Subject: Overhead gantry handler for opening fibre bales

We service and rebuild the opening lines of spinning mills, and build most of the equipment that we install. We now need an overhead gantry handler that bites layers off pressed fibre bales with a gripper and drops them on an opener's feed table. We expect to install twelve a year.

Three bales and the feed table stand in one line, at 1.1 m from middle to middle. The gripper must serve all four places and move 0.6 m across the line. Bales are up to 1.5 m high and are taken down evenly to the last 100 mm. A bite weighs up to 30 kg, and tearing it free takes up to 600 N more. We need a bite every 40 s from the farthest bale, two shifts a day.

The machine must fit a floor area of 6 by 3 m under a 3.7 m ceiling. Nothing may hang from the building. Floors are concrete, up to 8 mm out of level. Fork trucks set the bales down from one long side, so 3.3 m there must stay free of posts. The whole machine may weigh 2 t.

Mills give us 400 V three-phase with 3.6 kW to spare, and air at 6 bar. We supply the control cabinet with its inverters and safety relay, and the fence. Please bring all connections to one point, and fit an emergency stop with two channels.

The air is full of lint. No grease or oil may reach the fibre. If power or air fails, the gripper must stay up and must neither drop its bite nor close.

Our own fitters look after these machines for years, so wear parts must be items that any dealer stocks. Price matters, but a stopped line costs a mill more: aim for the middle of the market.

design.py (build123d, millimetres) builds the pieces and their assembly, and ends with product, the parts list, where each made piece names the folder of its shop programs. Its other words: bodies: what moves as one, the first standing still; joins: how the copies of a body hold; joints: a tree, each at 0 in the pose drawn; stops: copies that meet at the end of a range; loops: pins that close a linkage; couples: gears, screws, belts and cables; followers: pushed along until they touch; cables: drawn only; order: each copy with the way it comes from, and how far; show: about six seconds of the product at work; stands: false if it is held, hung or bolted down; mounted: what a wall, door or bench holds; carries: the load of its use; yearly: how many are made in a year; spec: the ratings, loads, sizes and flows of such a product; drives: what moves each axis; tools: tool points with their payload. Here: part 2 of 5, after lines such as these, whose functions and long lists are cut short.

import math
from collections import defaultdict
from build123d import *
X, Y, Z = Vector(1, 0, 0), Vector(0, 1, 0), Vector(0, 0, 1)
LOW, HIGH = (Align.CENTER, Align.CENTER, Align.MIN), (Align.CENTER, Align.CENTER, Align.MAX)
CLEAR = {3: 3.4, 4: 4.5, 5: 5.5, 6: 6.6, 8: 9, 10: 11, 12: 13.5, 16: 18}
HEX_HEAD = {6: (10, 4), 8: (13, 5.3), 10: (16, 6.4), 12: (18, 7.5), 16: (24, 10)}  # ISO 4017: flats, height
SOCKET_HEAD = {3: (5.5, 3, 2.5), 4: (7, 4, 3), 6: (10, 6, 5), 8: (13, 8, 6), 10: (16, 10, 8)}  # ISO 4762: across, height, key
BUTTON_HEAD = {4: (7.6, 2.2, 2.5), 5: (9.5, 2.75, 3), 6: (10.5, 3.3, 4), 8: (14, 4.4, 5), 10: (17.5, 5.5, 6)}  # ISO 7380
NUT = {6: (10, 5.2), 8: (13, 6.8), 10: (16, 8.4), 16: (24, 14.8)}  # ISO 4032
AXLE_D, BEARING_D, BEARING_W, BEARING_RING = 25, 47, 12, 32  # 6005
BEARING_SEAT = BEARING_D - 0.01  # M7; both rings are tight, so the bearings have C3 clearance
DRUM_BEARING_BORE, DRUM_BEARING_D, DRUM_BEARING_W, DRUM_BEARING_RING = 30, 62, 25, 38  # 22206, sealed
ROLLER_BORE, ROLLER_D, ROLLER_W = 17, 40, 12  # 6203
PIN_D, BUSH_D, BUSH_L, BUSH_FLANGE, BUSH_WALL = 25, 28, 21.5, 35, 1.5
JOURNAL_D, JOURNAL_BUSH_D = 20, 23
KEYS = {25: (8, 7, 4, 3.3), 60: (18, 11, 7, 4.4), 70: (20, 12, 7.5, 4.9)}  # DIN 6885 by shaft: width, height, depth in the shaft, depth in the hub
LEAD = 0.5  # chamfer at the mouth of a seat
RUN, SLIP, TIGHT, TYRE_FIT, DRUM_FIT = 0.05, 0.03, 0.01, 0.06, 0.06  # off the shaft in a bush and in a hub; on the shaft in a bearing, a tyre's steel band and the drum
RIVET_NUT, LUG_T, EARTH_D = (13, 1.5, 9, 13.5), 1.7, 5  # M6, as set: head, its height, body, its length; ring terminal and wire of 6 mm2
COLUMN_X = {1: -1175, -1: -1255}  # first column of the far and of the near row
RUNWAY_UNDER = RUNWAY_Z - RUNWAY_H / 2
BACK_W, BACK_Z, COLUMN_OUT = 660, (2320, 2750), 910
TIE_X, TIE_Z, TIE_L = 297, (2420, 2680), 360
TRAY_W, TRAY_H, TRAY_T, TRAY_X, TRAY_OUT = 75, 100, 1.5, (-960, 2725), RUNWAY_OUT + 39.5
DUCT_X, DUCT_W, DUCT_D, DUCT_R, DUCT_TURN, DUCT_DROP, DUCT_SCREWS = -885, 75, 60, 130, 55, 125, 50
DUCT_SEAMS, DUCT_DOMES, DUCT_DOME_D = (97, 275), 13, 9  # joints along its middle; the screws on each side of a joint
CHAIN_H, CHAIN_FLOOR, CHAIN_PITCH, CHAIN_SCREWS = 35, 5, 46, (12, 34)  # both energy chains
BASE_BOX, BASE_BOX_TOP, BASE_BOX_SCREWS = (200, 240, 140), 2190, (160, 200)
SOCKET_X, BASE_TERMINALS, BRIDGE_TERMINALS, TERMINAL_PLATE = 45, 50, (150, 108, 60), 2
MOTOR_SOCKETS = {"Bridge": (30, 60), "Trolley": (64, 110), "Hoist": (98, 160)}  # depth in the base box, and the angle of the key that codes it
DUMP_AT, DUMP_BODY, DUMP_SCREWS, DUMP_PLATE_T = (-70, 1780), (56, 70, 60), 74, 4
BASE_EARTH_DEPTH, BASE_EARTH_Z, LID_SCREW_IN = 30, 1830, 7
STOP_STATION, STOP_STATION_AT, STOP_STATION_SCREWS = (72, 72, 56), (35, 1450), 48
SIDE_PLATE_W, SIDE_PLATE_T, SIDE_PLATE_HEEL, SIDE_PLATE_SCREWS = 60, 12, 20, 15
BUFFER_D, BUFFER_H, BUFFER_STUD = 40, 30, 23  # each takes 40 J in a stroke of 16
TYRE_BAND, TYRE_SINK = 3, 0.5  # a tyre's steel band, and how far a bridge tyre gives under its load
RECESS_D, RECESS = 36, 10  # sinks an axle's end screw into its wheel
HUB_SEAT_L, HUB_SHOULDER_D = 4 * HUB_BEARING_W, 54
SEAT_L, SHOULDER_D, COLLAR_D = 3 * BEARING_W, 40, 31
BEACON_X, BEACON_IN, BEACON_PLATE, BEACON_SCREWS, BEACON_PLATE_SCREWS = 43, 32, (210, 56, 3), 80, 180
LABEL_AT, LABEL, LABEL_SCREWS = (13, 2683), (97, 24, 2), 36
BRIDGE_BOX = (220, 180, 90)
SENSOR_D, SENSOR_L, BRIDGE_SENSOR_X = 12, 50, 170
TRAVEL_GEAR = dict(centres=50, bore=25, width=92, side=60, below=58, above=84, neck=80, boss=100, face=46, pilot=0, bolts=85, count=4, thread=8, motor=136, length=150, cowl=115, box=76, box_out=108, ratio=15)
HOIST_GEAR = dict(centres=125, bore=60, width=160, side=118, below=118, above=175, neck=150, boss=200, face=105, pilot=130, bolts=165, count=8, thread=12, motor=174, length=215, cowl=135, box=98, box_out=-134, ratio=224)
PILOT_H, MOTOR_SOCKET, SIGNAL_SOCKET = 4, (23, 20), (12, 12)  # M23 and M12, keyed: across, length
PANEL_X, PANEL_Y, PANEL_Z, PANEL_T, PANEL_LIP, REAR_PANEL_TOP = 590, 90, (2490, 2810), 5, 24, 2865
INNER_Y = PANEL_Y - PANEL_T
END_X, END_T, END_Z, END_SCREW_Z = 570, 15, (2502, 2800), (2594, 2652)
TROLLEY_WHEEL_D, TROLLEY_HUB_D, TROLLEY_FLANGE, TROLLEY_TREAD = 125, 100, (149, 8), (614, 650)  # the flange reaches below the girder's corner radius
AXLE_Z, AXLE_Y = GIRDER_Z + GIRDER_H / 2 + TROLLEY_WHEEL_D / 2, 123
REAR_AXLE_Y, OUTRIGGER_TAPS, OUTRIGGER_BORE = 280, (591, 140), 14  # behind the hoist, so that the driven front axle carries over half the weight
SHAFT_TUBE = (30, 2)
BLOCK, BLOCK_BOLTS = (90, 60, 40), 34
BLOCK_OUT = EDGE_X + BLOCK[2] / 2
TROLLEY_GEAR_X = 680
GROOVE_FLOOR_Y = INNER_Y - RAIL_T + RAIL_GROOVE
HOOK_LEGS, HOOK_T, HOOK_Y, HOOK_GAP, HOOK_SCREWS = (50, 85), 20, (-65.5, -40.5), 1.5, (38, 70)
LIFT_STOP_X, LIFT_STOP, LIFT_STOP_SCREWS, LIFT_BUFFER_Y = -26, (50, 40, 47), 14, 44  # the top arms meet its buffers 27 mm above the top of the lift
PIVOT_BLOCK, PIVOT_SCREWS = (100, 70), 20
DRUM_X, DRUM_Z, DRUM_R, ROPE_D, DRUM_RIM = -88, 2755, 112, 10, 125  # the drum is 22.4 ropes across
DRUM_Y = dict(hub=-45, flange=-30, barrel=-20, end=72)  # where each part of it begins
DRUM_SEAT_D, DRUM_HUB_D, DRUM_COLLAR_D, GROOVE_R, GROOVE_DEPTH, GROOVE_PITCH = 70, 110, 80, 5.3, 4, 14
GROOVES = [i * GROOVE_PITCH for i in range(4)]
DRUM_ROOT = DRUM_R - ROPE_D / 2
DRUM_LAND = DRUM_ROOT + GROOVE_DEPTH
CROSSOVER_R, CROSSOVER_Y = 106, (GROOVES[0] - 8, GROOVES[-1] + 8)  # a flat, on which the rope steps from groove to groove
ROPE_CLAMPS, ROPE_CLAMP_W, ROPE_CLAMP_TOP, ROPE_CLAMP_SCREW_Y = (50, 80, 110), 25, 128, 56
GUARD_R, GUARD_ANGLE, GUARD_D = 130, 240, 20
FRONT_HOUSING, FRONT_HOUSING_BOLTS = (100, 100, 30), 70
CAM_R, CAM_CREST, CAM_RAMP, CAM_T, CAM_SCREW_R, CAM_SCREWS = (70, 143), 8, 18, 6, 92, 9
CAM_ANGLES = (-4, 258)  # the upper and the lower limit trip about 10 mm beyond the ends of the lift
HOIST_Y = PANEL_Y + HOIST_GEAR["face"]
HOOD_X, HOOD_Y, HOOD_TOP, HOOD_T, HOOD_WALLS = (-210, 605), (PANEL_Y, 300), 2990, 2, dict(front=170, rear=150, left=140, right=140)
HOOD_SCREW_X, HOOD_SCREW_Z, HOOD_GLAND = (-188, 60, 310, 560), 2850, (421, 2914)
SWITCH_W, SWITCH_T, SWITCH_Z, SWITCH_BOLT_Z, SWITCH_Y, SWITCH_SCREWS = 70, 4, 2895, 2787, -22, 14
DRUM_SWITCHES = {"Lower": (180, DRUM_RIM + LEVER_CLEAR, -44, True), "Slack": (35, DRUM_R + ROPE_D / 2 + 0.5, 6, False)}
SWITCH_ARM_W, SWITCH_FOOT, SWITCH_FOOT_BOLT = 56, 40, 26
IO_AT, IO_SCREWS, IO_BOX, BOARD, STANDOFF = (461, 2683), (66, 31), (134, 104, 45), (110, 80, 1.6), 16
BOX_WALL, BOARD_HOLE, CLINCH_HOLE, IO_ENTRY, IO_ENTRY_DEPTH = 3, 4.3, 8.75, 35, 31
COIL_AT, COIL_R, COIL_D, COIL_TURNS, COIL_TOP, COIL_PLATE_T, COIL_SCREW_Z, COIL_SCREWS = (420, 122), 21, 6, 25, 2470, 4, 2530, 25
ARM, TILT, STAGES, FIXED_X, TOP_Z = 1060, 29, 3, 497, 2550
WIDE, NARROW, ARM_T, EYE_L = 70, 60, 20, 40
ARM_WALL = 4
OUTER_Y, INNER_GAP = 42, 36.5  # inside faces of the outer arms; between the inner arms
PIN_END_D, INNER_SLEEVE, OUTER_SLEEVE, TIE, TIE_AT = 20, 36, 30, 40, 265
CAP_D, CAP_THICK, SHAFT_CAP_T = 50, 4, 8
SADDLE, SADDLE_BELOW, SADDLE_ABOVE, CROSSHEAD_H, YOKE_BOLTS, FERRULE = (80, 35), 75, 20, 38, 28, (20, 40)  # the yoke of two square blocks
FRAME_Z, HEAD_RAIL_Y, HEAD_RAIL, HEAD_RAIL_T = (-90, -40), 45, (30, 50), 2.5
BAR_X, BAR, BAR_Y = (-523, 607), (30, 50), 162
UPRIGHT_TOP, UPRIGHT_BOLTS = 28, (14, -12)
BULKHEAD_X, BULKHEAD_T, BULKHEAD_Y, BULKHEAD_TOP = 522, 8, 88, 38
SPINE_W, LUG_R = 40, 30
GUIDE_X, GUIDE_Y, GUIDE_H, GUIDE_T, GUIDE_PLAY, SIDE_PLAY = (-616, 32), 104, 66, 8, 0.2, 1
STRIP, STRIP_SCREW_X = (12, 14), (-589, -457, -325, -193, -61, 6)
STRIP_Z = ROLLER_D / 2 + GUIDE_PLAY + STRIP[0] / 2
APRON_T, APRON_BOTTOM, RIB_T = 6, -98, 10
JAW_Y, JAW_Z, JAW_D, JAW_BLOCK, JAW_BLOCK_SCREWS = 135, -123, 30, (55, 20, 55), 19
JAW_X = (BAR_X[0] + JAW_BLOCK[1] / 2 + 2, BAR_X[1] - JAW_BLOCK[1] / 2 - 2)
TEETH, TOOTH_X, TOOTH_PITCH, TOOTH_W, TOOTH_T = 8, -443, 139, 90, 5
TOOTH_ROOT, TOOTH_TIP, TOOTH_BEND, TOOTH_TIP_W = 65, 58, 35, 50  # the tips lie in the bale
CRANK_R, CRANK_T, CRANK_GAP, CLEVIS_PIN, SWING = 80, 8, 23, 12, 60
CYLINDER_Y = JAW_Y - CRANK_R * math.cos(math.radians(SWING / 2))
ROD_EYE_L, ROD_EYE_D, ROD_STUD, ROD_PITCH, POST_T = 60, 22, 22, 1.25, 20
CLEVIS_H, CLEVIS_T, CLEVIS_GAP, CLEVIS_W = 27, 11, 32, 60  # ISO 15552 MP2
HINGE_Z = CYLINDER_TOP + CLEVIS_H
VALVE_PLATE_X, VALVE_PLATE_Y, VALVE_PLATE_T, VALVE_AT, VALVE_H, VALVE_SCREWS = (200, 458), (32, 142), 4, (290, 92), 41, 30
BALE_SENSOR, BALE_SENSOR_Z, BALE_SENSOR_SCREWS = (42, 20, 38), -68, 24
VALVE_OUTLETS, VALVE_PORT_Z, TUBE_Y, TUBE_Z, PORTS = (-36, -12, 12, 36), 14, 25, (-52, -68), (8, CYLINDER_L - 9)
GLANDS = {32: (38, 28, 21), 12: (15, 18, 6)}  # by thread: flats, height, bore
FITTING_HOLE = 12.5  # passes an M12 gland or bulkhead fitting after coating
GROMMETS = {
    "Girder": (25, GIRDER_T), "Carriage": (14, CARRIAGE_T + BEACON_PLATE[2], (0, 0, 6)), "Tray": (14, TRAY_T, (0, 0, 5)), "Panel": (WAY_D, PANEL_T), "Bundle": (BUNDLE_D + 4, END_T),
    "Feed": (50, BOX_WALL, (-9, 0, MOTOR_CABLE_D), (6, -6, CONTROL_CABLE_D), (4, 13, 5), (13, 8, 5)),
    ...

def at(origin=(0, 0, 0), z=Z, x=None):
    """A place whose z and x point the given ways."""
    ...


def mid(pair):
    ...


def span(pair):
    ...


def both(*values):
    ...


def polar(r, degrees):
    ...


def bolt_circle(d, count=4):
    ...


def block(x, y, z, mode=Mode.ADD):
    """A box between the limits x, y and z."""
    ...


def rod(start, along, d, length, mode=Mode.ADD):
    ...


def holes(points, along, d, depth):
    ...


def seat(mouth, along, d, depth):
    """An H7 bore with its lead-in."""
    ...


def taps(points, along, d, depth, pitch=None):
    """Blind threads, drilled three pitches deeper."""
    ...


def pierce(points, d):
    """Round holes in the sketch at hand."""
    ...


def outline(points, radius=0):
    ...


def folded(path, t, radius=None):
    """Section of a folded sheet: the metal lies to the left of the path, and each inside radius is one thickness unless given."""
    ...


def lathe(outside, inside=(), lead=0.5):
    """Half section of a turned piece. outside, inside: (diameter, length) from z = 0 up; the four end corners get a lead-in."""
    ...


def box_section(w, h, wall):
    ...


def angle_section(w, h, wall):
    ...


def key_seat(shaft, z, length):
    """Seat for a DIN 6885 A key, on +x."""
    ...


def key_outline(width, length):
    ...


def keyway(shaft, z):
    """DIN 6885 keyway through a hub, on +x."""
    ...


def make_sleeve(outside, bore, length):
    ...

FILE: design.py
def make_lift_stop():
    """Stands in a rail's groove, on z = 0, and carries a buffer on either of its sides."""
    width, height, reach = LIFT_STOP
    with BuildPart() as stop:
        block(both(width / 2), both(height / 2), (0, reach))
        holes([(x, 0, 0) for x in both(LIFT_STOP_SCREWS)], Z, CLEAR[8], reach)
        holes([(0, -height / 2, GROOVE_FLOOR_Y - LIFT_BUFFER_Y)], Y, 8, height)
    return stop.part


def make_axle_block(axle_y=AXLE_Y):
    """The bore is z, from the wheel's side; -y lies on the panel. Seat for two 6005."""
    height, depth, width = BLOCK
    foot = PANEL_Y - axle_y
    with BuildPart() as piece:
        block(both(height / 2), (foot, PANEL_Y - AXLE_Y + depth), (-width, 0))
        seat((0, 0, 0), -Z, BEARING_SEAT, SEAT_L)
        holes([(0, 0, 0)], -Z, SHOULDER_D, width)
        holes([(x, foot, -width / 2) for x in both(BLOCK_BOLTS)], Y, CLEAR[8], depth)
    return piece.part


def make_outrigger():
    """A long axle block. Its screws lie at the bottom of two deep bores, and either side takes a plate."""
    height, depth, width = BLOCK
    with BuildPart() as piece:
        add(make_axle_block(REAR_AXLE_Y))
        holes([(x, PANEL_Y + depth - REAR_AXLE_Y, -width / 2) for x in both(BLOCK_BOLTS)], Y, OUTRIGGER_BORE, REAR_AXLE_Y - AXLE_Y)
        for s in (-1, 1):
            taps([(s * height / 2, OUTRIGGER_TAPS[1] + y - REAR_AXLE_Y, OUTRIGGER_TAPS[0] - BLOCK_OUT) for y in both(SIDE_PLATE_SCREWS)], X * -s, 6, 15)
    return piece.part


def make_trolley_wheel():
    """z = 0 bears on the bearing's inner ring. A tyre is pressed on against the flange."""
    length = TROLLEY_TREAD[1] - BLOCK_OUT
    with BuildPart() as wheel:
        nose = TROLLEY_TREAD[0] - TROLLEY_FLANGE[1] - BLOCK_OUT
        revolve(lathe([(COLLAR_D + 1, 2), (50, nose - 2), TROLLEY_FLANGE, (TROLLEY_HUB_D + TYRE_FIT, span(TROLLEY_TREAD))], [(AXLE_D, length - RECESS), (RECESS_D, RECESS)]))
        chamfer(wheel.edges().filter_by(GeomType.CIRCLE).group_by(SortBy.RADIUS)[-1], LEAD)
        keyway(AXLE_D, (0, length))
    return wheel.part


CROSS_SHAFT_X = (RECESS + 0.5 - TROLLEY_TREAD[1], TROLLEY_GEAR_X + TRAVEL_GEAR["width"] - 0.5)
WHEEL_KEY_X = (BLOCK_OUT + TROLLEY_TREAD[1] - RECESS) / 2
CROSS_SHAFT_KEYS = [(-WHEEL_KEY_X, 32), (WHEEL_KEY_X, 32), (TROLLEY_GEAR_X + TRAVEL_GEAR["width"] / 2, 40)]
STUB_KEY = (8 + SEAT_L + WHEEL_KEY_X - BLOCK_OUT, 32)


def cross_shaft_steps():
    """k6 under the bearings, a slip fit elsewhere."""
    x0, x1 = CROSS_SHAFT_X
    slip, bearings = AXLE_D - SLIP, (AXLE_D + TIGHT, SEAT_L)
    return [(slip, -BLOCK_OUT - x0), bearings, (slip, 2 * (BLOCK_OUT - SEAT_L)), bearings, (slip, x1 - BLOCK_OUT)]


def make_cross_shaft():
    with BuildPart() as shaft:
        revolve(Pos(0, 0, CROSS_SHAFT_X[0]) * lathe(cross_shaft_steps(), lead=0.3))
        taps([(0, 0, CROSS_SHAFT_X[0])], Z, 10, 20)
        taps([(0, 0, CROSS_SHAFT_X[1])], -Z, 10, 20)
        for key in CROSS_SHAFT_KEYS:
            key_seat(AXLE_D, *key)
    return shaft.part


def make_shaft_tube():
    """Between the inner rings of the two blocks: it takes the pull of the cross shaft's end screws."""
    d, wall = SHAFT_TUBE
    with BuildPart() as tube:
        with BuildSketch():
            Circle(d / 2)
            pierce([(0, 0)], d - 2 * wall)
        extrude(amount=BLOCK_OUT - SEAT_L, both=True)
    return tube.part


def make_stub_axle():
    wheel = TROLLEY_TREAD[1] - RECESS - 0.5 - BLOCK_OUT
    with BuildPart() as axle:
        revolve(lathe([(COLLAR_D, 8), (AXLE_D + TIGHT, SEAT_L), (AXLE_D - SLIP, wheel)]))
        taps([(0, 0, 8 + SEAT_L + wheel)], -Z, 10, 20)
        key_seat(AXLE_D, *STUB_KEY)
    return axle.part


def make_gear_spacer():
    return make_sleeve(COLLAR_D, AXLE_D + 0.2, TROLLEY_GEAR_X - TROLLEY_TREAD[1] + RECESS)


def make_hook():
    """Reaches under a girder, so that the trolley cannot lift."""
    with BuildPart() as hook:
        with BuildSketch() as section:
            add(angle_section(*HOOK_LEGS, HOOK_T))
            fillet(section.vertices(), 2)
        extrude(amount=span(HOOK_Y) / 2, both=True)
        holes([(0, z, 0) for z in HOOK_SCREWS], X, CLEAR[8], HOOK_T)
    return hook.part


PACK = INNER_GAP + 2 * ARM_T  # over a pair of inner arms


def make_pivot_block():
    """Carries the fixed top pivot; H7 bore for two bushes."""
    reach = END_X - FIXED_X
    with BuildPart() as piece:
        block((reach - PIVOT_BLOCK[0], reach), both(PIVOT_BLOCK[1] / 2), both(PACK / 2))
        for s in (-1, 1):
            seat((0, 0, s * PACK / 2), Z * -s, BUSH_D, PACK)
        taps([(reach, y, z) for y in both(PIVOT_SCREWS) for z in both(PIVOT_SCREWS)], -X, 10, 22)
    return piece.part


def make_drum_blank():
    """z is the trolley's y."""
    ends = list(DRUM_Y.values())
    across = (DRUM_HUB_D, 2 * DRUM_RIM, 2 * DRUM_LAND)
    with BuildPart() as blank:
        revolve(Pos(0, 0, ends[0]) * lathe([(d, b - a) for d, a, b in zip(across, ends, ends[1:])], [(DRUM_SEAT_D, ends[-1] - ends[0])], 1))
    return blank.part


def make_drum():
    """Parallel grooves. The lift takes half a turn of the first and never reaches the flat; 2.8 dead turns lie between that and the first clamp."""
    with BuildPart() as drum:
        add(make_drum_blank())
        with Locations(*[(0, 0, z) for z in GROOVES]):
            Torus(DRUM_ROOT + GROOVE_R, GROOVE_R, mode=Mode.SUBTRACT)
        block((-DRUM_RIM, -CROSSOVER_R), both(DRUM_RIM), CROSSOVER_Y, Mode.SUBTRACT)
        keyway(DRUM_SEAT_D, (DRUM_Y["hub"], DRUM_Y["end"]))
        for angle in ROPE_CLAMPS:
            taps([(*polar(DRUM_LAND, -angle), ROPE_CLAMP_SCREW_Y)], -Vector(polar(1, -angle)), 10, 22)
        taps([(*polar(CAM_SCREW_R, angle - cam), DRUM_Y["flange"]) for cam in CAM_ANGLES for angle in both(CAM_SCREWS)], Z, 6, 12)
    return drum.part


def make_rope_clamp():
    """x is the trolley's y, y the drum's radius. Its heel stands on the drum, and its screw draws its jaw down on the rope."""
    rope, heel, under = GROOVES[-1], DRUM_Y["end"] - 7, DRUM_LAND + 3
    with BuildPart() as clamp:
        with BuildSketch():
            add(outline([(rope - 8, under), (heel, under), (heel, DRUM_LAND), (DRUM_Y["end"], DRUM_LAND), (DRUM_Y["end"], ROPE_CLAMP_TOP), (rope - 8, ROPE_CLAMP_TOP)], 1))
            pierce([(rope, DRUM_R)], ROPE_D)
        extrude(amount=ROPE_CLAMP_W / 2, both=True)
        holes([(ROPE_CLAMP_SCREW_Y, under, 0)], Y, CLEAR[10], ROPE_CLAMP_TOP - under)
    return clamp.part


def make_rope_guard():
    """Lies 3 mm over the turns, so that a slack rope stays in its groove."""
    with BuildPart() as guard:
        revolve(lathe([(GUARD_D, INNER_Y - DRUM_Y["barrel"] - 3)], lead=1))
        taps([(0, 0, 0)], Z, 10, 20)
    return guard.part


def make_limit_cam():
    """Ramped both ways. It turns a switch's lever to 18 degrees, and its slots set it by 25 mm of lift each way."""
    (root, crest), foot = CAM_R, CAM_CREST + CAM_RAMP
    with BuildPart() as cam:
        with BuildSketch():
            with BuildLine():
                Polyline(polar(crest, -CAM_CREST), polar(DRUM_RIM - 2, -foot), polar(root, -foot), polar(root, foot), polar(DRUM_RIM - 2, foot), polar(crest, CAM_CREST))
                RadiusArc(polar(crest, CAM_CREST), polar(crest, -CAM_CREST), crest)
            make_face()
            with PolarLocations(CAM_SCREW_R, 2, -CAM_SCREWS, 2 * CAM_SCREWS, endpoint=True):
                SlotCenterToCenter(7.5, CLEAR[6], rotation=90, mode=Mode.SUBTRACT)
        extrude(amount=CAM_T)
    return cam.part


DRUM_BEARING_Y = FRONT_HOUSING[2] - INNER_Y - DRUM_BEARING_W
GEAR_Y = (HOIST_Y - HOIST_GEAR["width"] / 2, HOIST_Y + HOIST_GEAR["width"] / 2)  # ends of the hollow shaft
DRUM_KEYS = {DRUM_SEAT_D: (mid((DRUM_Y["hub"], DRUM_Y["end"])), 110), HOIST_GEAR["bore"]: (HOIST_Y, 140)}  # y and length; 96 and 93 MPa at the rated torque


def make_drum_shaft():
    """z is the trolley's y. k6 under the bearing, s6 under the drum, a slip fit in the gearbox."""
    shoulder = DRUM_BEARING_Y + DRUM_BEARING_W
    ends = (DRUM_BEARING_Y + 0.5, shoulder, shoulder + 3, DRUM_Y["hub"], DRUM_Y["end"] - 0.5, GEAR_Y[1] - 0.5)
    across = (DRUM_BEARING_BORE + TIGHT, DRUM_BEARING_RING - 1, DRUM_COLLAR_D, DRUM_SEAT_D + DRUM_FIT, HOIST_GEAR["bore"] - SLIP)
    with BuildPart() as shaft:
        revolve(Pos(0, 0, ends[0]) * lathe([(d, b - a) for d, a, b in zip(across, ends, ends[1:])], lead=1))
        taps([(0, 0, ends[-1])], -Z, 10, 24)
        for d, key in DRUM_KEYS.items():
            key_seat(d, *key)
    return shaft.part


def make_drum_spacer():
    return make_sleeve(DRUM_COLLAR_D, HOIST_GEAR["bore"] + 0.2, GEAR_Y[0] - DRUM_Y["end"])


def make_shaft_cap():
    return make_sleeve(DRUM_COLLAR_D, 10.5, SHAFT_CAP_T)


def make_front_housing():
    """z = 0 lies on the front panel. K7 seat for the drum shaft's roller bearing."""
    width, height, thick = FRONT_HOUSING
    with BuildPart() as housing:
        block(both(width / 2), both(height / 2), (0, thick))
        seat((0, 0, thick), -Z, DRUM_BEARING_D - TIGHT, DRUM_BEARING_W)
        holes([(0, 0, 0)], Z, HUB_SHOULDER_D, thick)
        holes([(x, y, 0) for x in both(FRONT_HOUSING_BOLTS / 2) for y in both(FRONT_HOUSING_BOLTS / 2)], Z, 10, thick)
    return housing.part


def make_hood():
    """Covers the hoist's gearmotor; open below for cooling. The roof's top is z = 0."""
    (x0, x1), (y0, y1), t, wall = HOOD_X, HOOD_Y, HOOD_T, HOOD_WALLS
    with BuildPart() as hood:
        extrude(Plane.YZ.offset(x0 + 2 * t) * folded([(y1, -wall["rear"]), (y1, 0), (y0, 0), (y0, -wall["front"])], t), span(HOOD_X) - 4 * t, dir=X)
        extrude(Plane.XZ.offset(-y0 - 2 * t) * folded([(x1, -wall["right"]), (x1, 0), (x0, 0), (x0, -wall["left"])], t), span(HOOD_Y) - 4 * t, dir=Y)
        holes([(DRUM_X, y0, DRUM_Z - HOOD_TOP)], Y, HOIST_GEAR["boss"] + 10, t)
        holes([(x, y0, HOOD_SCREW_Z - HOOD_TOP) for x in HOOD_SCREW_X], Y, CLINCH_HOLE, t)
        holes([(HOOD_GLAND[0], y0, HOOD_GLAND[1] - HOOD_TOP)], Y, 32, t)
        for i in range(5):  # vents behind the fan
            extrude(at((x1, mid(HOOD_Y), -40 - 20 * i), X) * key_outline(8, 130), t, dir=-X, mode=Mode.SUBTRACT)
    return hood.part


def make_switch_bracket():
    with BuildPart() as bracket:
        extrude(Plane.YZ * folded([(SWITCH_Y + 20, SWITCH_Z), (-INNER_Y, SWITCH_Z), (-INNER_Y, SWITCH_BOLT_Z - 20)], SWITCH_T), SWITCH_W / 2, both=True)
        holes([(x, -INNER_Y, SWITCH_BOLT_Z) for x in both(SWITCH_SCREWS)], Y, CLEAR[6], SWITCH_T)
        holes([(x, SWITCH_Y, SWITCH_Z) for x in both(SWITCH_SCREWS)], -Z, 4, SWITCH_T)
    return bracket.part


def make_switch_arm(kind):
    """Carries a switch from the rear panel, which is y = 0. The switch stands on z = 0."""
    y = DRUM_SWITCHES[kind][2] - INNER_Y
    with BuildPart() as arm:
        extrude(Plane.YZ * folded([(y - 18, -SWITCH_T), (0, -SWITCH_T), (0, SWITCH_FOOT)], SWITCH_T), SWITCH_ARM_W / 2, both=True)
        holes([(x, 0, SWITCH_FOOT_BOLT) for x in both(SWITCH_SCREWS)], -Y, CLEAR[6], SWITCH_T)
        holes([(x, y, 0) for x in both(SWITCH_SCREWS)], -Z, 4, SWITCH_T)
    return arm.part


def make_lower_switch_arm():
    return make_switch_arm("Lower")


def make_slack_switch_arm():
    return make_switch_arm("Slack")


def make_coil_bracket():
    with BuildPart() as bracket:
        extrude(Plane.YZ * folded([(PANEL_Y, COIL_SCREW_Z + 15), (PANEL_Y, COIL_TOP), (COIL_AT[1] + 18, COIL_TOP)], COIL_PLATE_T), 40, both=True)
        holes([(x, PANEL_Y, COIL_SCREW_Z) for x in both(COIL_SCREWS)], Y, CLEAR[5], COIL_PLATE_T)
        holes([(x, COIL_AT[1], COIL_TOP) for x in both(COIL_R)], Z, FITTING_HOLE, COIL_PLATE_T)
    return bracket.part


def make_distribution_board():
    with BuildPart() as board:
        with BuildSketch():
            Rectangle(*BOARD[:2])
            pierce([(x, y) for x in both(IO_SCREWS[0] / 2) for y in both(IO_SCREWS[1] / 2)], BOARD_HOLE)
        extrude(amount=BOARD[2])
    return board.part


# ======== Scissor ========

def make_solid_arm(bore):
    """An arm of the top stage: no weld lies where it is bent most."""
    with BuildPart() as arm:
        with BuildSketch():
            SlotCenterToCenter(ARM, WIDE)
        extrude(amount=ARM_T / 2, both=True)
        for x in (0, *both(ARM / 2)):
            seat((x, 0, ARM_T / 2), -Z, bore, ARM_T)
    return arm.part


def make_top_inner_arm():
    return make_solid_arm(BUSH_D)


def make_top_outer_arm():
    return make_solid_arm(PIN_END_D)


def make_arm_tube(width, sleeve):
    with BuildPart() as tube:
        extrude(Plane.YZ * box_section(width, ARM_T, ARM_WALL), ARM / 2 - EYE_L, both=True)
        holes([(0, 0, -ARM_T / 2)], Z, sleeve + 0.2, ARM_T)
        holes([(ARM / 2 - 2 * EYE_L, width / 2, 0)], -Y, 4, ARM_WALL)  # vent for welding
    return tube.part


def make_inner_tube():
    return make_arm_tube(WIDE, INNER_SLEEVE)


def make_outer_tube():
    return make_arm_tube(NARROW, OUTER_SLEEVE)


def make_arm_eye(width, bore):
    """Closes an arm's end; bored H7 after welding."""
    with BuildPart() as eye:
        with BuildSketch():
            Circle(width / 2)
            Rectangle(EYE_L, width, align=(Align.MAX, Align.CENTER))
        extrude(amount=ARM_T / 2, both=True)
        seat((0, 0, ARM_T / 2), -Z, bore, ARM_T)
    return eye.part


def make_inner_eye():
    return make_arm_eye(WIDE, BUSH_D)


def make_outer_eye():
    return make_arm_eye(NARROW, PIN_END_D)


def make_inner_sleeve():
    return make_sleeve(INNER_SLEEVE, BUSH_D, ARM_T)


def make_outer_sleeve():
    return make_sleeve(OUTER_SLEEVE, PIN_END_D, ARM_T)


def make_arm_tie():
    with BuildPart() as tie:
        extrude(box_section(TIE, TIE, ARM_WALL), INNER_GAP / 2, both=True)
        holes([(0, TIE / 2, 0)], -Y, 4, ARM_WALL)  # vent for welding
    return tie.part


PIN_HALF = OUTER_Y + ARM_T - 0.5


def make_scissor_pin():
    """The end screws clamp the outer arms against its shoulders; the inner arms' bushes run between them, on shim rings."""
    end = (PIN_END_D - SLIP, PIN_HALF - OUTER_Y)
    with BuildPart() as pin:
        revolve(lathe([end, (PIN_D - RUN, 2 * OUTER_Y), end], lead=1))
        taps([(0, 0, 0)], Z, 10, 20)
        taps([(0, 0, 2 * PIN_HALF)], -Z, 10, 20)
    return pin.part


def make_head_pin():
    with BuildPart() as pin:
        revolve(lathe([(PIN_D - RUN, 2 * (OUTER_Y + ARM_T))], lead=1))
        taps([(0, 0, 0)], Z, 10, 20)
        taps([(0, 0, 2 * (OUTER_Y + ARM_T))], -Z, 10, 20)
    return pin.part


UPPER_ROLLER_Y = GROOVE_FLOOR_Y - SIDE_PLAY - ROLLER_W  # inside faces of the rollers
LOWER_ROLLER_Y = GUIDE_Y - SIDE_PLAY - ROLLER_W


def make_roller_axle(roller_y):
    end, neck = (ROLLER_BORE + TIGHT, ROLLER_W - 0.5), (PIN_END_D - SLIP, roller_y - OUTER_Y)
    with BuildPart() as axle:
        revolve(lathe([end, neck, (PIN_D - RUN, 2 * OUTER_Y), neck, end]))
    return axle.part


def make_upper_roller_axle():
    return make_roller_axle(UPPER_ROLLER_Y)


def make_lower_roller_axle():
    return make_roller_axle(LOWER_ROLLER_Y)


def make_roller_spacer():
    """Backs the shim ring of the top slider. Its nose bears on the roller's inner ring, inside the seal."""
    length = UPPER_ROLLER_Y - OUTER_Y
    with BuildPart() as spacer:
        revolve(lathe([(BUSH_FLANGE, length - 2), (24, 2)], [(PIN_END_D + 0.1, length)], 0.3))
    return spacer.part


def make_pin_cap():
    with BuildPart() as cap:
        revolve(lathe([(CAP_D, CAP_THICK)], [(10.5, CAP_THICK)]))
    return cap.part


def make_rope_saddle():
    """Hangs on the top crossing's pin between the inner arms."""
    with BuildPart() as saddle:
        block(both(SADDLE[0] / 2), both(SADDLE[1] / 2), (-SADDLE_BELOW, SADDLE_ABOVE))
        seat((0, -SADDLE[1] / 2, 0), Y, BUSH_D, SADDLE[1])
        holes([(x, 0, -SADDLE_BELOW) for x in both(YOKE_BOLTS)], Z, CLEAR[10], SADDLE_BELOW + SADDLE_ABOVE)
    return saddle.part


def make_rope_crosshead():
    with BuildPart() as head:
        block(both(SADDLE[0] / 2), both(SADDLE[1] / 2), (0, CROSSHEAD_H))
        holes([(x, 0, 0) for x in both(YOKE_BOLTS)], Z, 10, CROSSHEAD_H)
        holes([(0, 0, 0)], Z, ROPE_D + 1, CROSSHEAD_H)
    return head.part


def make_yoke_spacer():
    return make_sleeve(18, 10.5, FERRULE[1])


# ======== Head ========

RAIL_ENDS = (BAR_X[0] + BAR[0] / 2, BULKHEAD_X)


def make_head_rail():
    with BuildPart() as rail:
        extrude(Plane.YZ.offset(RAIL_ENDS[0]) * box_section(*HEAD_RAIL, HEAD_RAIL_T), span(RAIL_ENDS), dir=X)
        holes([(0, 0, -HEAD_RAIL[1] / 2)], Z, 4, HEAD_RAIL_T)  # vent for welding
    return rail.part


def make_end_bar(sensor=False):
    with BuildPart() as bar:
        block(both(BAR[0] / 2), both(BAR_Y), both(BAR[1] / 2))
        taps([(0, y + dy, -BAR[1] / 2) for y in both(JAW_Y) for dy in both(JAW_BLOCK_SCREWS)], Z, 6, 14)
        for s in (-1, 1):
            taps([(0, s * BAR_Y, 5)], Y * -s, 8, 12)  # for lifting eyes
        if sensor:
            taps([(-BAR[0] / 2, 0, BALE_SENSOR_Z - mid(FRAME_Z) + z) for z in both(BALE_SENSOR_SCREWS / 2)], X, 4, 10)
    return bar.part


def make_sensor_bar():
    return make_end_bar(sensor=True)


def make_upright():
    with BuildPart() as upright:
        block(both(BAR[0] / 2), both(BAR[1] / 2), (FRAME_Z[1], UPRIGHT_TOP))
        holes([(0, -BAR[1] / 2, z) for z in UPRIGHT_BOLTS], Y, CLEAR[8], BAR[1])
    return upright.part

def make_bulkhead():
    (z0, z1), notch = FRAME_Z, OUTER_Y + ARM_T + 12
    half = [(BULKHEAD_Y, z0), (BULKHEAD_Y, BULKHEAD_TOP), (notch, BULKHEAD_TOP), (notch, z1)]
    with BuildPart() as plate:
        extrude(outline(half + [(-y, z) for y, z in half[::-1]], 4), BULKHEAD_T)
        holes([(y, z, 0) for y in both(TUBE_Y) for z in TUBE_Z], Z, 8, BULKHEAD_T)
    return plate.part


def make_spine():
    with BuildPart() as spine:
        block((BULKHEAD_X + BULKHEAD_T, BAR_X[1] - BAR[0] / 2), both(SPINE_W / 2), FRAME_Z)
    return spine.part


def make_cylinder_post():
    """A T: the two cylinders hang from its arms."""
    with BuildPart() as post:
        with BuildSketch():
            with Locations((0, HINGE_Z)):
                SlotCenterToCenter(2 * CYLINDER_Y, 24)
            with Locations((0, (HINGE_Z + FRAME_Z[1]) / 2)):
                Rectangle(SPINE_W, HINGE_Z - FRAME_Z[1])
        extrude(amount=POST_T / 2, both=True)
        for y in both(CYLINDER_Y):
            seat((y, HINGE_Z, POST_T / 2), -Z, CLEVIS_PIN, POST_T)
    return post.part


def make_pivot_lug():
    with BuildPart() as lug:
        with BuildSketch():
            Circle(LUG_R)
            with Locations((-LUG_R, FRAME_Z[1])):
                Rectangle(LUG_R + BULKHEAD_X - FIXED_X, -FRAME_Z[1], align=Align.MIN)
        extrude(amount=ARM_T / 2, both=True)
        seat((0, 0, ARM_T / 2), -Z, PIN_D, ARM_T)
    return lug.part


def make_guide_plate():
    with BuildPart() as plate:
        with BuildSketch():
            with Locations((mid(GUIDE_X), 0)):
                RectangleRounded(span(GUIDE_X), GUIDE_H, 2)
            pierce([(x, z) for x in STRIP_SCREW_X for z in both(STRIP_Z)], CLEAR[5])
            pierce([(BAR_X[0], z) for z in UPRIGHT_BOLTS], 8)
        extrude(amount=GUIDE_T)
    return plate.part


def make_guide_strip():
    with BuildPart() as strip:
        block(GUIDE_X, both(STRIP[0] / 2), (0, STRIP[1]))
        holes([(x, 0, 0) for x in STRIP_SCREW_X], Z, 5, STRIP[1])
    return strip.part


def make_apron():
    """Carries a guide plate's lower edge."""
    with BuildPart() as apron:
        extrude(outline([(RAIL_ENDS[0], APRON_BOTTOM), (GUIDE_X[1], APRON_BOTTOM), (GUIDE_X[1], -GUIDE_H / 2), (RAIL_ENDS[0], -GUIDE_H / 2)]), APRON_T)
    return apron.part


def make_apron_rib():
    inside, outside = HEAD_RAIL_Y + HEAD_RAIL[0] / 2, GUIDE_Y + GUIDE_T - APRON_T
    with BuildPart() as rib:
        extrude(outline([(inside, FRAME_Z[0] + 5), (outside, FRAME_Z[0] + 5), (outside, FRAME_Z[1] - 5), (inside, FRAME_Z[1] - 5)]), RIB_T / 2, both=True)
    return rib.part


def make_valve_plate():
    with BuildPart() as plate:
        with BuildSketch():
            with Locations((mid(VALVE_PLATE_X), mid(VALVE_PLATE_Y))):
                RectangleRounded(span(VALVE_PLATE_X), span(VALVE_PLATE_Y), 6)
            pierce([(VALVE_AT[0] + x, VALVE_AT[1]) for x in both(VALVE_SCREWS)], 4)
            pierce([(COIL_AT[0] + x, COIL_AT[1]) for x in both(COIL_R)], 12)
        extrude(amount=VALVE_PLATE_T)
    return plate.part


def make_jaw_block():
    """The bore is x: H7 for a flanged bush."""
    width, thick, height = JAW_BLOCK
    top = FRAME_Z[0] - JAW_Z
    with BuildPart() as piece:
        block(both(thick / 2), both(width / 2), (top - height, top))
        seat((-thick / 2, 0, 0), X, JOURNAL_BUSH_D, thick)
        holes([(0, y, top) for y in both(JAW_BLOCK_SCREWS)], -Z, CLEAR[6], height)
    return piece.part


def make_jaw_tube():
    with BuildPart() as tube:
        rod((JAW_X[0], 0, 0), X, JAW_D, span(JAW_X))
        holes([(JAW_X[0], 0, 0)], X, JOURNAL_D, span(JAW_X))
        holes([(JAW_X[0] + x, 0, JAW_D / 2) for x in (25, span(JAW_X) - 25)], -Z, 8, JAW_D / 2)  # plug welds on the journals
        holes([(0, 0, JAW_D / 2)], -Z, 4, JAW_D / 2)  # vent
    return tube.part


def make_journal():
    with BuildPart() as journal:
        revolve(lathe([(JOURNAL_D - 0.3, 50), (JOURNAL_D - 2 * RUN, 22)], lead=1))
    return journal.part


def make_tooth():
    """The root lies on z = 0; the tip is bent toward +y."""
    knee = Vector(-TOOTH_T / 2, -TOOTH_ROOT)
    way = Vector(polar(1, TOOTH_BEND - 90))
    with BuildPart() as tooth:
        extrude(Plane.YZ * folded([(-TOOTH_T / 2, 0), knee, knee + way * TOOTH_TIP], TOOTH_T), TOOTH_W / 2, both=True)
        for s in (-1, 1):
            corner = outline([(s * TOOTH_W / 2, 10), (s * TOOTH_TIP_W / 2, TOOTH_TIP), (s * TOOTH_W / 2, TOOTH_TIP)])
            along = Vector(0, way.X, way.Y)
            extrude(at((0, knee.X, knee.Y), X.cross(along), X) * corner, 2 * TOOTH_T, both=True, mode=Mode.SUBTRACT)
    return tooth.part


def make_crank():
    pin = polar(CRANK_R, -SWING / 2)
    with BuildPart() as crank:
        with BuildSketch():
            Circle(JAW_D / 2 + 9)
            SlotCenterPoint((pin[0] / 2, pin[1] / 2), pin, 28)
            pierce([(0, 0)], JAW_D + 0.4)
            pierce([pin], CLEVIS_PIN)
            Rectangle(TOOTH_T + 1, JAW_D, align=(Align.CENTER, Align.MAX), mode=Mode.SUBTRACT)
        extrude(amount=CRANK_T / 2, both=True)
    return crank.part


def make_jaw_stop():
    """x points inward, y up. One horn meets the apron's outside when the jaw is open, the other its lower edge when it is shut."""
    wall, edge = JAW_Y - GUIDE_Y - GUIDE_T, APRON_BOTTOM - JAW_Z
    out, along = Vector(polar(1, 90 - SWING)), Vector(polar(1, -SWING)) * (wall + APRON_T + 4)
    with BuildPart() as stop:
        with BuildSketch():
            Circle(JAW_D / 2 + 9)
            add(outline([(wall - 18, 0), (wall, 0), (wall, edge + 23), (wall - 18, edge + 23)]))
            add(outline([out * 8, out * 8 + along, out * edge + along, out * edge]))
            pierce([(0, 0)], JAW_D + 0.4)
        extrude(amount=CRANK_T / 2, both=True)
    return stop.part


def make_rod_eye():
    """The pin's hole is at z = 14; the piston rod screws into its top, up to the rod's shoulder."""
    length = 14 + ROD_EYE_L
    with BuildPart() as eye:
        revolve(lathe([(ROD_EYE_D, length)], lead=1))
        taps([(0, 0, length)], -Z, 12, ROD_STUD + 2, ROD_PITCH)
        holes([(-ROD_EYE_D / 2, 0, 14)], X, CLEVIS_PIN, ROD_EYE_D)
    return eye.part


def make_clevis_spacer():
    return make_sleeve(22, CLEVIS_PIN + 0.5, (CLEVIS_GAP - POST_T) / 2 - 0.5)

# ======== Bought parts ========

def shank(d, length):
    revolve(Plane.XZ * outline([(0, 0), (0, -length), (d / 2 - 0.6, -length), (d / 2, 0.6 - length), (d / 2, 0)]))


def hexagon(flats):
    with BuildSketch() as sketch:
        RegularPolygon(flats / 2, 6, major_radius=False)
    return sketch.sketch


def make_hex_bolt(d, length):
    with BuildPart() as bolt:
        extrude(hexagon(HEX_HEAD[d][0]), HEX_HEAD[d][1])
        shank(d, length)
    return bolt.part


def make_socket_screw(d, length):
    across, height, key = SOCKET_HEAD[d]
    with BuildPart() as screw:
        Cylinder(across / 2, height, align=LOW)
        shank(d, length)
        extrude(Plane.XY.offset(height) * hexagon(key), -0.55 * height, mode=Mode.SUBTRACT)
    return screw.part


def make_button_screw(d, length):
    across, height, key = BUTTON_HEAD[d]
    with BuildPart() as screw:
        with BuildSketch(Plane.XZ):
            with BuildLine():
                Polyline((0.62 * key, height), (0, height), (0, 0), (across / 2, 0), (across / 2, 0.15 * height))
                RadiusArc((across / 2, 0.15 * height), (0.62 * key, height), -0.55 * across)
            make_face()
        revolve()
        shank(d, length)
        extrude(Plane.XY.offset(height) * hexagon(key), -0.6 * height, mode=Mode.SUBTRACT)
    return screw.part


def make_nut(d, size=None):
    flats, height = size or NUT[d]
    with BuildPart() as nut:
        extrude(hexagon(flats), height)
        holes([(0, 0, 0)], Z, d, height)
    return nut.part


def make_rivet_nut():
    head, height, body, length = RIVET_NUT
    with BuildPart() as nut:
        Cylinder(head / 2, height, align=LOW)
        Cylinder(body / 2, length, align=HIGH)
        holes([(0, 0, height)], -Z, 6, height + length)
        holes([(0, 0, height)], -Z, 7.2, height + 7)  # the neck that folds
    return nut.part


def lug_reach(stud):
    return stud + 12


def make_lug(stud):
    """Ring terminal; the wire leaves along x."""
    with BuildPart() as lug:
        Cylinder(stud / 2 + 2.5, LUG_T, align=LOW)
        block((0, lug_reach(stud) - 6), both(2.5), (0, LUG_T))
        rod((lug_reach(stud), 0, 3), -X, 5.8, 8)
        holes([(0, 0, 0)], Z, stud + 0.4, LUG_T)
    return lug.part


def make_ring(outside, bore, height):
    with BuildPart() as ring:
        Cylinder(outside / 2, height, align=LOW)
        holes([(0, 0, 0)], Z, bore, height)
    return ring.part


def make_tyre(outside, bore, width):
    """The tread, which is cast on its band."""
    with BuildPart() as tyre:
        revolve(lathe([(outside, width)], [(bore + 2 * TYRE_BAND, width)], 1))
    return tyre.part


def make_tyre_band(bore, width):
    return make_ring(bore + 2 * TYRE_BAND, bore, width)


def keyed_socket(start, along, size):
    """A round socket for a screwed plug, on the piece at hand."""
    d, length = size
    with Locations(at(start, along)):
        Cylinder(d / 2, length, align=LOW)
        with Locations((0, 0, length)):
            Cylinder(d / 2 - 1.5, length / 2, align=HIGH, mode=Mode.SUBTRACT)
        with Locations((d / 2 - 1.5, 0, length)):
            Box(2, 1.5, length / 2, align=HIGH)


def make_tie_rod():
    with BuildPart() as piece:
        shank(16, TIE_L)
    return piece.part


def make_key(shaft, length):
    width, height, _, _ = KEYS[shaft]
    with BuildPart() as key:
        extrude(key_outline(width, length), height)
    return key.part


def make_flanged_bush(bore, outside, flange):
    """The flange stands on z = 0, the sleeve points to -z."""
    sleeve = BUSH_L - BUSH_WALL
    with BuildPart() as bush:
        revolve(Plane.XZ * outline([(bore / 2, -sleeve), (outside / 2 - 0.3, -sleeve), (outside / 2, 0.8 - sleeve), (outside / 2, 0), (flange / 2, 0), (flange / 2, BUSH_WALL), (bore / 2, BUSH_WALL)]))
    return bush.part


def make_standoff():
    with BuildPart() as standoff:
        extrude(hexagon(7), STANDOFF)
        holes([(0, 0, 0)], Z, 4, STANDOFF)
    return standoff.part


def make_clinch_nut():
    with BuildPart() as nut:
        Cylinder(5.5, 4, align=LOW)
        Cylinder(CLINCH_HOLE / 2, 0.9, align=HIGH)
        holes([(0, 0, -1)], Z, 6, 6)
    return nut.part


def make_buffer(across=BUFFER_D, height=BUFFER_H, stud=8):
    with BuildPart() as buffer:
        Cylinder(across / 2, height, align=LOW)
        fillet(buffer.edges().sort_by(Axis.Z)[-1], 3)
        shank(stud, BUFFER_STUD)
    return buffer.part


def make_eye_screw():
    with BuildPart() as eye:
        shank(8, 12)
        extrude(hexagon(13), 5)
        rod((0, 0, 5), Z, 8, 31)
        with Locations(at((0, 0, 47), Y)):
            Torus(10, 4.5)
    return eye.part


def make_clevis_pin(grip):
    """ISO 2341, with a groove for its clip; the head bears on z = 0."""
    with BuildPart() as pin:
        Cylinder(8, 3, align=LOW)
        shank(CLEVIS_PIN - RUN, grip + 4)
        with Locations((0, 0, -grip)):
            Cylinder(CLEVIS_PIN, 1.15, align=HIGH, mode=Mode.SUBTRACT)
            Cylinder(4.5, 1.15, align=HIGH)
    return pin.part


def make_pin_clip():
    """DIN 6799, for a groove of 9."""
    with BuildPart() as clip:
        with BuildSketch():
            Circle(9.3)
            pierce([(0, 0)], 9)
            Rectangle(20, 7.6, align=(Align.MIN, Align.CENTER), mode=Mode.SUBTRACT)
        extrude(amount=1.1)
    return clip.part


def make_sensor():
    """The sensing face is z = 0."""
    with BuildPart() as sensor:
        Cylinder(SENSOR_D / 2, SENSOR_L, align=LOW)
        keyed_socket((0, 0, SENSOR_L), Z, (10, 10))
    return sensor.part


def make_bale_sensor():
    """Stands on z = 0 and looks along -x."""
    reach, width, height = BALE_SENSOR
    with BuildPart() as sensor:
        with BuildSketch():
            RectangleRounded(height, width, 3)
        extrude(amount=reach)
        holes([(-height / 2, 0, reach / 2)], X, 14, 1)  # lens
        keyed_socket((height / 2, 0, reach / 2), X, (8, 8))
        holes([(x, 0, 0) for x in both(BALE_SENSOR_SCREWS / 2)], Z, CLEAR[4], reach)
    return sensor.part


def motor_stations(g):
    """Along the motor: front of its housing, rear of its housing, rear of the brake, end of the cowl."""
    rear = g["neck"] + g["length"]
    return g["neck"], rear, rear + 0.36 * g["cowl"], rear + g["cowl"]


def make_gear_case(g):
    a, half = g["centres"], g["width"] / 2
    with BuildPart() as case:
        with BuildSketch():
            with Locations((0, (g["above"] - g["below"]) / 2)):
                RectangleRounded(2 * g["side"], g["above"] + g["below"], 0.2 * a)
        extrude(amount=half - 3, both=True)
        for x in both(0.5 * g["side"]):  # shallow pockets over the worm
            block((x - 0.3 * g["side"], x + 0.3 * g["side"]), (g["above"] - 5, g["above"]), both(half - 12), Mode.SUBTRACT)
        rod((0, 0, -half), Z, g["boss"], half + g["face"])
        if g["pilot"]:
            rod((0, 0, g["face"]), Z, g["pilot"], PILOT_H)
        rod((0, a, 0), X, 1.2 * a if a < 80 else a, g["neck"])
        rod((g["neck"] - 10, a, 0), X, 0.78 * g["motor"], 10)
        holes([(0, 0, -0.2 * half)], Z, 1.66 * a, 0.4 * half)
        holes([(0, 0, -half)], Z, 1.4 * g["bore"] + 0.2, half + g["face"] + PILOT_H)
        holes([(8 - g["side"], a, 0)], X, 0.4 * a + 0.2, g["side"] + g["neck"])
        holes([(x, y, g["face"]) for x, y in bolt_circle(g["bolts"], g["count"])], -Z, g["thread"], 20)
        holes([(x, y, -half) for x, y in bolt_circle(g["bolts"], g["count"])], Z, g["thread"], 20)
        holes([(-g["side"], y, z) for y in both(0.6 * g["below"]) for z in both(half - 14)], X, g["thread"], 12)  # for feet
    return case.part


def make_gear_output(g):
    """Hollow shaft and worm wheel."""
    half = g["width"] / 2
    with BuildPart() as output:
        Cylinder(0.7 * g["bore"], 2 * half)
        Cylinder(0.8 * g["centres"] - 0.5, 0.4 * half - 1)
        holes([(0, 0, -half)], Z, g["bore"], 2 * half)
        keyway(g["bore"], both(half))
    return output.part


def make_motor_rotor(g):
    """Worm, shaft, cage, brake disc and fan."""
    a, d, (front, rear, brake, end) = g["centres"], g["motor"], motor_stations(g)
    with BuildPart() as rotor:
        rod((8.5 - g["side"], a, 0), X, 0.4 * a, g["side"] + front - 9)
        rod((0, a, 0), X, 0.13 * d, end - 10)
        rod((front + 0.25 * g["length"], a, 0), X, 0.45 * d, 0.5 * g["length"])
        rod((rear + 1, a, 0), X, 0.5 * d, 6)
        with Locations(at((brake + 0.16 * g["cowl"], a, 0), X)):
            Cylinder(0.14 * d, 0.22 * g["cowl"])
            with PolarLocations(0.26 * d, 6):
                Box(0.28 * d, 2, 0.22 * g["cowl"])
    return rotor.part


def motor_sockets(g):
    """Where the sockets stand, on the terminal box and on the encoder. Both point along x."""
    return Vector(g["neck"] + 34 + g["box"], g["centres"] + g["box_out"] - math.copysign(18, g["box_out"])), Vector(motor_stations(g)[3] - 1.5, g["centres"])


def make_motor_housing(g):
    a, d, (front, rear, _, _) = g["centres"], g["motor"], motor_stations(g)
    way, out = math.copysign(1, g["box_out"]), abs(g["box_out"])
    with BuildPart() as housing:
        with BuildSketch(Plane(at((front + 22, a, 0), X))):
            Circle(0.44 * d)
            with PolarLocations(0.45 * d, 24):
                Rectangle(0.098 * d - 4, 0.02 * d)
        extrude(amount=g["length"] - 22)
        rod((front, a, 0), X, 0.78 * d, 22)
        rod((rear - 10, a, 0), X, d - 3, 10)
        block((front + 34, front + 34 + g["box"]), (a + way * 0.3 * d, a + way * out), both(g["box"] / 2))  # terminal box
        keyed_socket(motor_sockets(g)[0], X, MOTOR_SOCKET)
        holes([(front + 12, a, 0)], X, 0.8 * d - 6, g["length"] - 24)
        holes([(front, a, 0)], X, 0.13 * d + 0.2, g["length"])
    return housing.part


def make_motor_stator(g):
    with BuildPart() as stator:
        start = (g["neck"] + 0.25 * g["length"], g["centres"], 0)
        rod(start, X, 0.8 * g["motor"] - 6, 0.5 * g["length"])
        rod(Vector(start) - X * 0.14 * g["length"], X, 0.68 * g["motor"], 0.78 * g["length"])  # winding heads
        holes([(g["neck"], g["centres"], 0)], X, 0.45 * g["motor"] + 0.8, g["length"])
    return stator.part


def make_motor_brake(g):
    a, d, (_, rear, brake, _) = g["centres"], g["motor"], motor_stations(g)
    with BuildPart() as piece:
        rod((rear, a, 0), X, 0.68 * d, brake - rear)
        holes([(rear, a, 0)], X, 0.5 * d + 2, 7.3)
        holes([(rear, a, 0)], X, 0.13 * d + 2, brake - rear)
    return piece.part


def make_motor_encoder(g):
    end = motor_stations(g)[3]
    with BuildPart() as encoder:
        rod((end - 32, g["centres"], 0), X, 50, 30.5)
        keyed_socket(motor_sockets(g)[1], X, SIGNAL_SOCKET)
        holes([(end - 32, g["centres"], 0)], X, 0.13 * g["motor"] + 0.2, 23)
    return encoder.part


def make_motor_cowl(g):
    a, d, (_, rear, _, end) = g["centres"], g["motor"], motor_stations(g)
    with BuildPart() as cowl:
        rod((rear - 10, a, 0), X, d, g["cowl"] + 10)
        holes([(rear - 10, a, 0)], X, d - 3, g["cowl"] + 8.5)
        holes([Vector(end, a, 0) + Vector(0, *polar(0.32 * d, 30 * i)) for i in range(12)], -X, 0.12 * d, 2)  # air grille
        holes([(end, a, 0)], -X, SIGNAL_SOCKET[0] + 6, 2)
    return cowl.part


def lid_screws(size):
    return [(x, y) for x in both(size[0] / 2 - LID_SCREW_IN) for y in both(size[1] / 2 - LID_SCREW_IN)]


def make_box(size, screws, bore, ways):
    """A junction box: its floor lies on z = 0. ways: (place, direction, diameter) of its cable entries."""
    w, h, depth = size
    with BuildPart() as box:
        with BuildSketch():
            RectangleRounded(w, h, 6)
        extrude(amount=depth)
        block(both(w / 2 - BOX_WALL), both(h / 2 - BOX_WALL), (BOX_WALL, depth), Mode.SUBTRACT)
        with Locations(*lid_screws(size)):
            Cylinder(5, depth, align=LOW)
        holes([(x, y, depth) for x, y in lid_screws(size)], -Z, 4, 12)
        holes([(x, y, 0) for x, y in screws], Z, bore, BOX_WALL)
        for start, along, d in ways:
            holes([start], along, d, BOX_WALL)
    return box.part


def make_lid(size):
    with BuildPart() as lid:
        with BuildSketch():
            RectangleRounded(*size[:2], 6)
            pierce(lid_screws(size), CLEAR[4])
        extrude(amount=BOX_WALL)
    return lid.part


def make_base_box():
    h, feed = BASE_BOX[1], COLUMN_OUT - TRAY_OUT
    below = [(0, feed, 12), (-SOCKET_X, feed, 32), *[(x, BASE_EARTH_DEPTH, 12) for x in (0, -SOCKET_X)], *[(SOCKET_X, depth, 25) for depth, _ in MOTOR_SOCKETS.values()]]
    screws = [(x, y) for x in both(BASE_BOX_SCREWS[0] / 2) for y in both(BASE_BOX_SCREWS[1] / 2)]
    return make_box(BASE_BOX, screws, CLEAR[6], [((0, h / 2, feed), -Y, 56)] + [((x, -h / 2, z), Y, d) for x, z, d in below])


# The grommets of two boxes: each with the side that it is on and its place along that side
FEED_ENTRY, BEACON_ENTRY = 50, 32
BRIDGE_ENTRIES = [("Motor", -X, 0), ("Trolley", X, 0), ("Feed", Z, FEED_ENTRY), ("Lead", -Z, BEACON_ENTRY)]
IO_ENTRIES = [("Pair", Z, -IO_ENTRY), ("Control", Z, IO_ENTRY), ("Switch", -Z, -IO_ENTRY), ("Pair", -Z, 0), ("Lead", -Z, IO_ENTRY)]


def entry_ways(size, entries, depth):
    """These boxes hang with their y pointing down."""
    return [((side.X * size[0] / 2 + x, -side.Z * size[1] / 2, depth), Vector(-side.X, side.Z), GROMMETS[kind][0]) for kind, side, x in entries]


def make_bridge_box():
    return make_box(BRIDGE_BOX, [(x, 0) for x in both(LABEL_SCREWS / 2)], CLEAR[6], entry_ways(BRIDGE_BOX, BRIDGE_ENTRIES, BRIDGE_BOX[2] / 2))


def make_io_box():
    return make_box(IO_BOX, [(x, y) for x in both(IO_SCREWS[0] / 2) for y in both(IO_SCREWS[1] / 2)], CLEAR[4], entry_ways(IO_BOX, IO_ENTRIES, IO_ENTRY_DEPTH))


def make_socket(thread_d, *keys):
    """Round socket for a cable from the cabinet; the thread passes the wall from z = 0. keys: the angles of those that code it."""
    with BuildPart() as socket:
        Cylinder(thread_d / 2 + 1, 26, align=LOW)
        extrude(hexagon(thread_d + 5), 5)
        Cylinder(thread_d / 2, 12, align=HIGH)
        holes([(0, 0, 26)], -Z, thread_d - 4, 14)
        with Locations(*[Rot(0, 0, angle) for angle in (0, *keys)]):
            block((thread_d / 2 - 4, thread_d / 2 - 1), both(1.5), (12, 26))
    return socket.part


def make_dump_valve():
    """Its plate lies on z = 0. Air comes in from below and leaves along +y; without current it vents the machine through the silencer."""
    w, h, depth = DUMP_BODY
    with BuildPart() as valve:
        with BuildSketch():
            RectangleRounded(DUMP_SCREWS + 18, h - 20, 4)
            pierce([(x, 0) for x in both(DUMP_SCREWS / 2)], CLEAR[6])
        extrude(amount=DUMP_PLATE_T)
        block(both(w / 2), both(h / 2), (0, depth))
        for x in both(w / 4):
            rod((x, 0, depth), Z, 24, 34)  # a coil for each channel
            rod((x, -h / 2, depth / 2), -Y, 20 if x > 0 else 14, 35 if x > 0 else 12)
        rod((w / 4, h / 2, depth / 2), Y, 12, SIGNAL_SOCKET[1])
        keyed_socket((-w / 4, h / 2, depth / 2), Y, SIGNAL_SOCKET)
    return valve.part


def make_gland(d):
    flats, height, bore = GLANDS[d]
    with BuildPart() as gland:
        extrude(hexagon(flats), 5)
        rod((0, 0, 5), Z, flats - 2, height - 5)
        fillet(gland.edges().sort_by(Axis.Z)[-1], flats / 6)
        Cylinder(d / 2, 9, align=HIGH)
        holes([(0, 0, -9)], Z, bore, height + 9)
    return gland.part


def make_grommet(hole, sheet, *cables):
    """The sheet lies from z = 0 up; the narrow lip is pushed through it."""
    lip = hole + (2 if hole > 16 else 1.6)
    with BuildPart() as grommet:
        revolve(Pos(0, 0, -2) * lathe([(hole + 4, 2), (hole, sheet), (lip, 2)]))
        for x, y, d in cables or [(0, 0, hole - 4)]:
            holes([(x, y, -2)], Z, d, sheet + 4)
    return grommet.part


def make_chain_bracket(chain):
    """End link of an energy chain, with a comb for the cable ties. Its floor lies on z = 0 and has two threaded inserts."""
    with BuildPart() as bracket:
        block((0, CHAIN_PITCH), both(chain["width"] / 2), (0, CHAIN_H))
        block((0, CHAIN_PITCH), both(chain["room"] / 2), (CHAIN_FLOOR, CHAIN_H), Mode.SUBTRACT)
        for y in (0, *both(chain["room"] / 3)):
            block((-12, 0), (y - 2.5, y + 2.5), (2, CHAIN_FLOOR))
        holes([(x, 0, 0) for x in CHAIN_SCREWS], Z, 6, CHAIN_FLOOR)
    return bracket.part


def make_chain_bend(chain):
    """The links of an energy chain that lie in its bend, about z and toward +x."""
    r, links = chain["r"], round(math.pi * chain["r"] / CHAIN_PITCH)
    with BuildPart() as bend:
        with BuildSketch(Plane.YZ):
            with Locations((-r, 0)):
                Rectangle(CHAIN_H, chain["width"])
                Rectangle(CHAIN_H - 2 * CHAIN_FLOOR, chain["room"], mode=Mode.SUBTRACT)
        revolve(revolution_arc=180)
        with PolarLocations(r, links, 90 / links - 90, 180):  # open between the cross bars
            Box(2 * CHAIN_H, CHAIN_PITCH / 2, chain["room"], mode=Mode.SUBTRACT)
    return bend.part


def make_base_terminals():
    """Two rows on a mounting plate: power and control."""
    with BuildPart() as strip:
        with BuildSketch():
            RectangleRounded(BASE_BOX_SCREWS[0] + 20, BASE_BOX_SCREWS[1] + 20, 4)
            pierce([(x, y) for x in both(BASE_BOX_SCREWS[0] / 2) for y in both(BASE_BOX_SCREWS[1] / 2)], CLEAR[6])
        extrude(amount=TERMINAL_PLATE)
        for x in both(SOCKET_X):
            block((x - 30, x + 30), both(BASE_TERMINALS / 2), (0, 100))
    return strip.part


def make_bridge_terminals():
    """Two rows on a mounting plate, power and control, with the plate's screws between them."""
    length, over, height = BRIDGE_TERMINALS
    with BuildPart() as strip:
        with BuildSketch():
            RectangleRounded(length + 10, over + 10, 4)
            pierce([(x, 0) for x in both(LABEL_SCREWS / 2)], CLEAR[6])
        extrude(amount=TERMINAL_PLATE)
        for s in (-1, 1):
            block((s * (LABEL_SCREWS / 2 + 10), s * length / 2), both(over / 2), (0, height))
    return strip.part


def duct_path():
    """Centre line in x and z, from the tray's underside down to the base box."""
    sway = DUCT_R * math.tan(math.radians(DUCT_TURN / 2))
    first = Vector(0, 0, -DUCT_DROP - sway)
    second = first + Vector(-1, 0, -1 / math.tan(math.radians(DUCT_TURN))) * (DUCT_X - COLUMN_X[-1])
    return [Vector(0, 0, 0), first, second, Vector(second.X, 0, BASE_BOX_TOP - RUNWAY_UNDER)]


def make_duct():
    with BuildPart() as duct:
        with BuildLine() as line:
            FilletPolyline(*duct_path(), radius=DUCT_R)
        with BuildSketch():
            RectangleRounded(DUCT_W, DUCT_D, 5)
            RectangleRounded(DUCT_W - 3, DUCT_D - 3, 3.5, mode=Mode.SUBTRACT)
        sweep(path=line.line)
        with BuildSketch():
            RectangleRounded(2 * DUCT_SCREWS + 22, DUCT_D + 4, 5)
            RectangleRounded(DUCT_W - 3, DUCT_D - 3, 3.5, mode=Mode.SUBTRACT)
            pierce([(x, 0) for x in both(DUCT_SCREWS)], CLEAR[6])
        extrude(amount=-2)
        path = line.wire()
        for seam in DUCT_SEAMS:  # where its lengths and bends are screwed together
            along = path % (seam / path.length)
            joint = at(path @ (seam / path.length), along, Y.cross(along))
            with BuildSketch(Plane(joint)):
                RectangleRounded(DUCT_W + 4, DUCT_D + 4, 7)
                RectangleRounded(DUCT_W - 1.4, DUCT_D - 1.4, 4.3, mode=Mode.SUBTRACT)
            extrude(amount=1, both=True, mode=Mode.SUBTRACT)
            for z in both(DUCT_DOMES):
                spots = [at((x, -DUCT_D / 2 + 1, z), -Y) for x in (-2, -26)] + [at((1 - DUCT_W / 2, y, z), -X) for y in both(DUCT_D / 3)]
                with Locations(*[joint * spot for spot in spots]):
                    Cone(DUCT_DOME_D / 2 + 1, DUCT_DOME_D / 4, 4, align=LOW)
    return duct.part


def make_stop_station():
    w, h, depth = STOP_STATION
    with BuildPart() as station:
        with BuildSketch():
            RectangleRounded(w, h, 8)
        extrude(amount=depth)
        rod((0, h / 2, depth / 2), Y, 20, 20)
        holes([(0, y, 0) for y in both(STOP_STATION_SCREWS / 2)], Z, CLEAR[4], depth)
        holes([(0, y, 4) for y in both(STOP_STATION_SCREWS / 2)], Z, 9, depth)
    return station.part


def make_stop_button():
    with BuildPart() as button:
        Cylinder(12, 14, align=LOW)
        rod((0, 0, 14), Z, 38, 12)
        fillet(button.edges().sort_by(Axis.Z)[-1], 7)
    return button.part


def make_beacon_base():
    with BuildPart() as base:
        Cylinder(56, 26, align=LOW)
        holes([(0, 0, 4)], Z, 102, 22)
        holes([(x, 0, 0) for x in both(BEACON_SCREWS / 2)], Z, CLEAR[5], 4)
        rod((0, 0, 4), Z, 28, 60)  # lamp holder
        with Locations((0, 0, 84)):
            Sphere(24)
        holes([(0, 0, 0)], Z, 20, 20)
        rod((*polar(52, 115), 13), Vector(polar(1, 115)), 7, 6.5)  # locks the dome
    return base.part


def make_dome(foot, top, height, radius):
    with BuildPart() as dome:
        for wall, mode in ((0, Mode.ADD), (2, Mode.SUBTRACT)):
            with BuildSketch(Plane.XZ) as section:
                Polygon((0, 0), (foot / 2 - wall, 0), (top / 2 - wall, height - wall), (0, height - wall), align=None)
                fillet(section.vertices().group_by(Axis.Y)[-1].sort_by(Axis.X)[-1], radius - wall)
            revolve(mode=mode)
    return dome.part
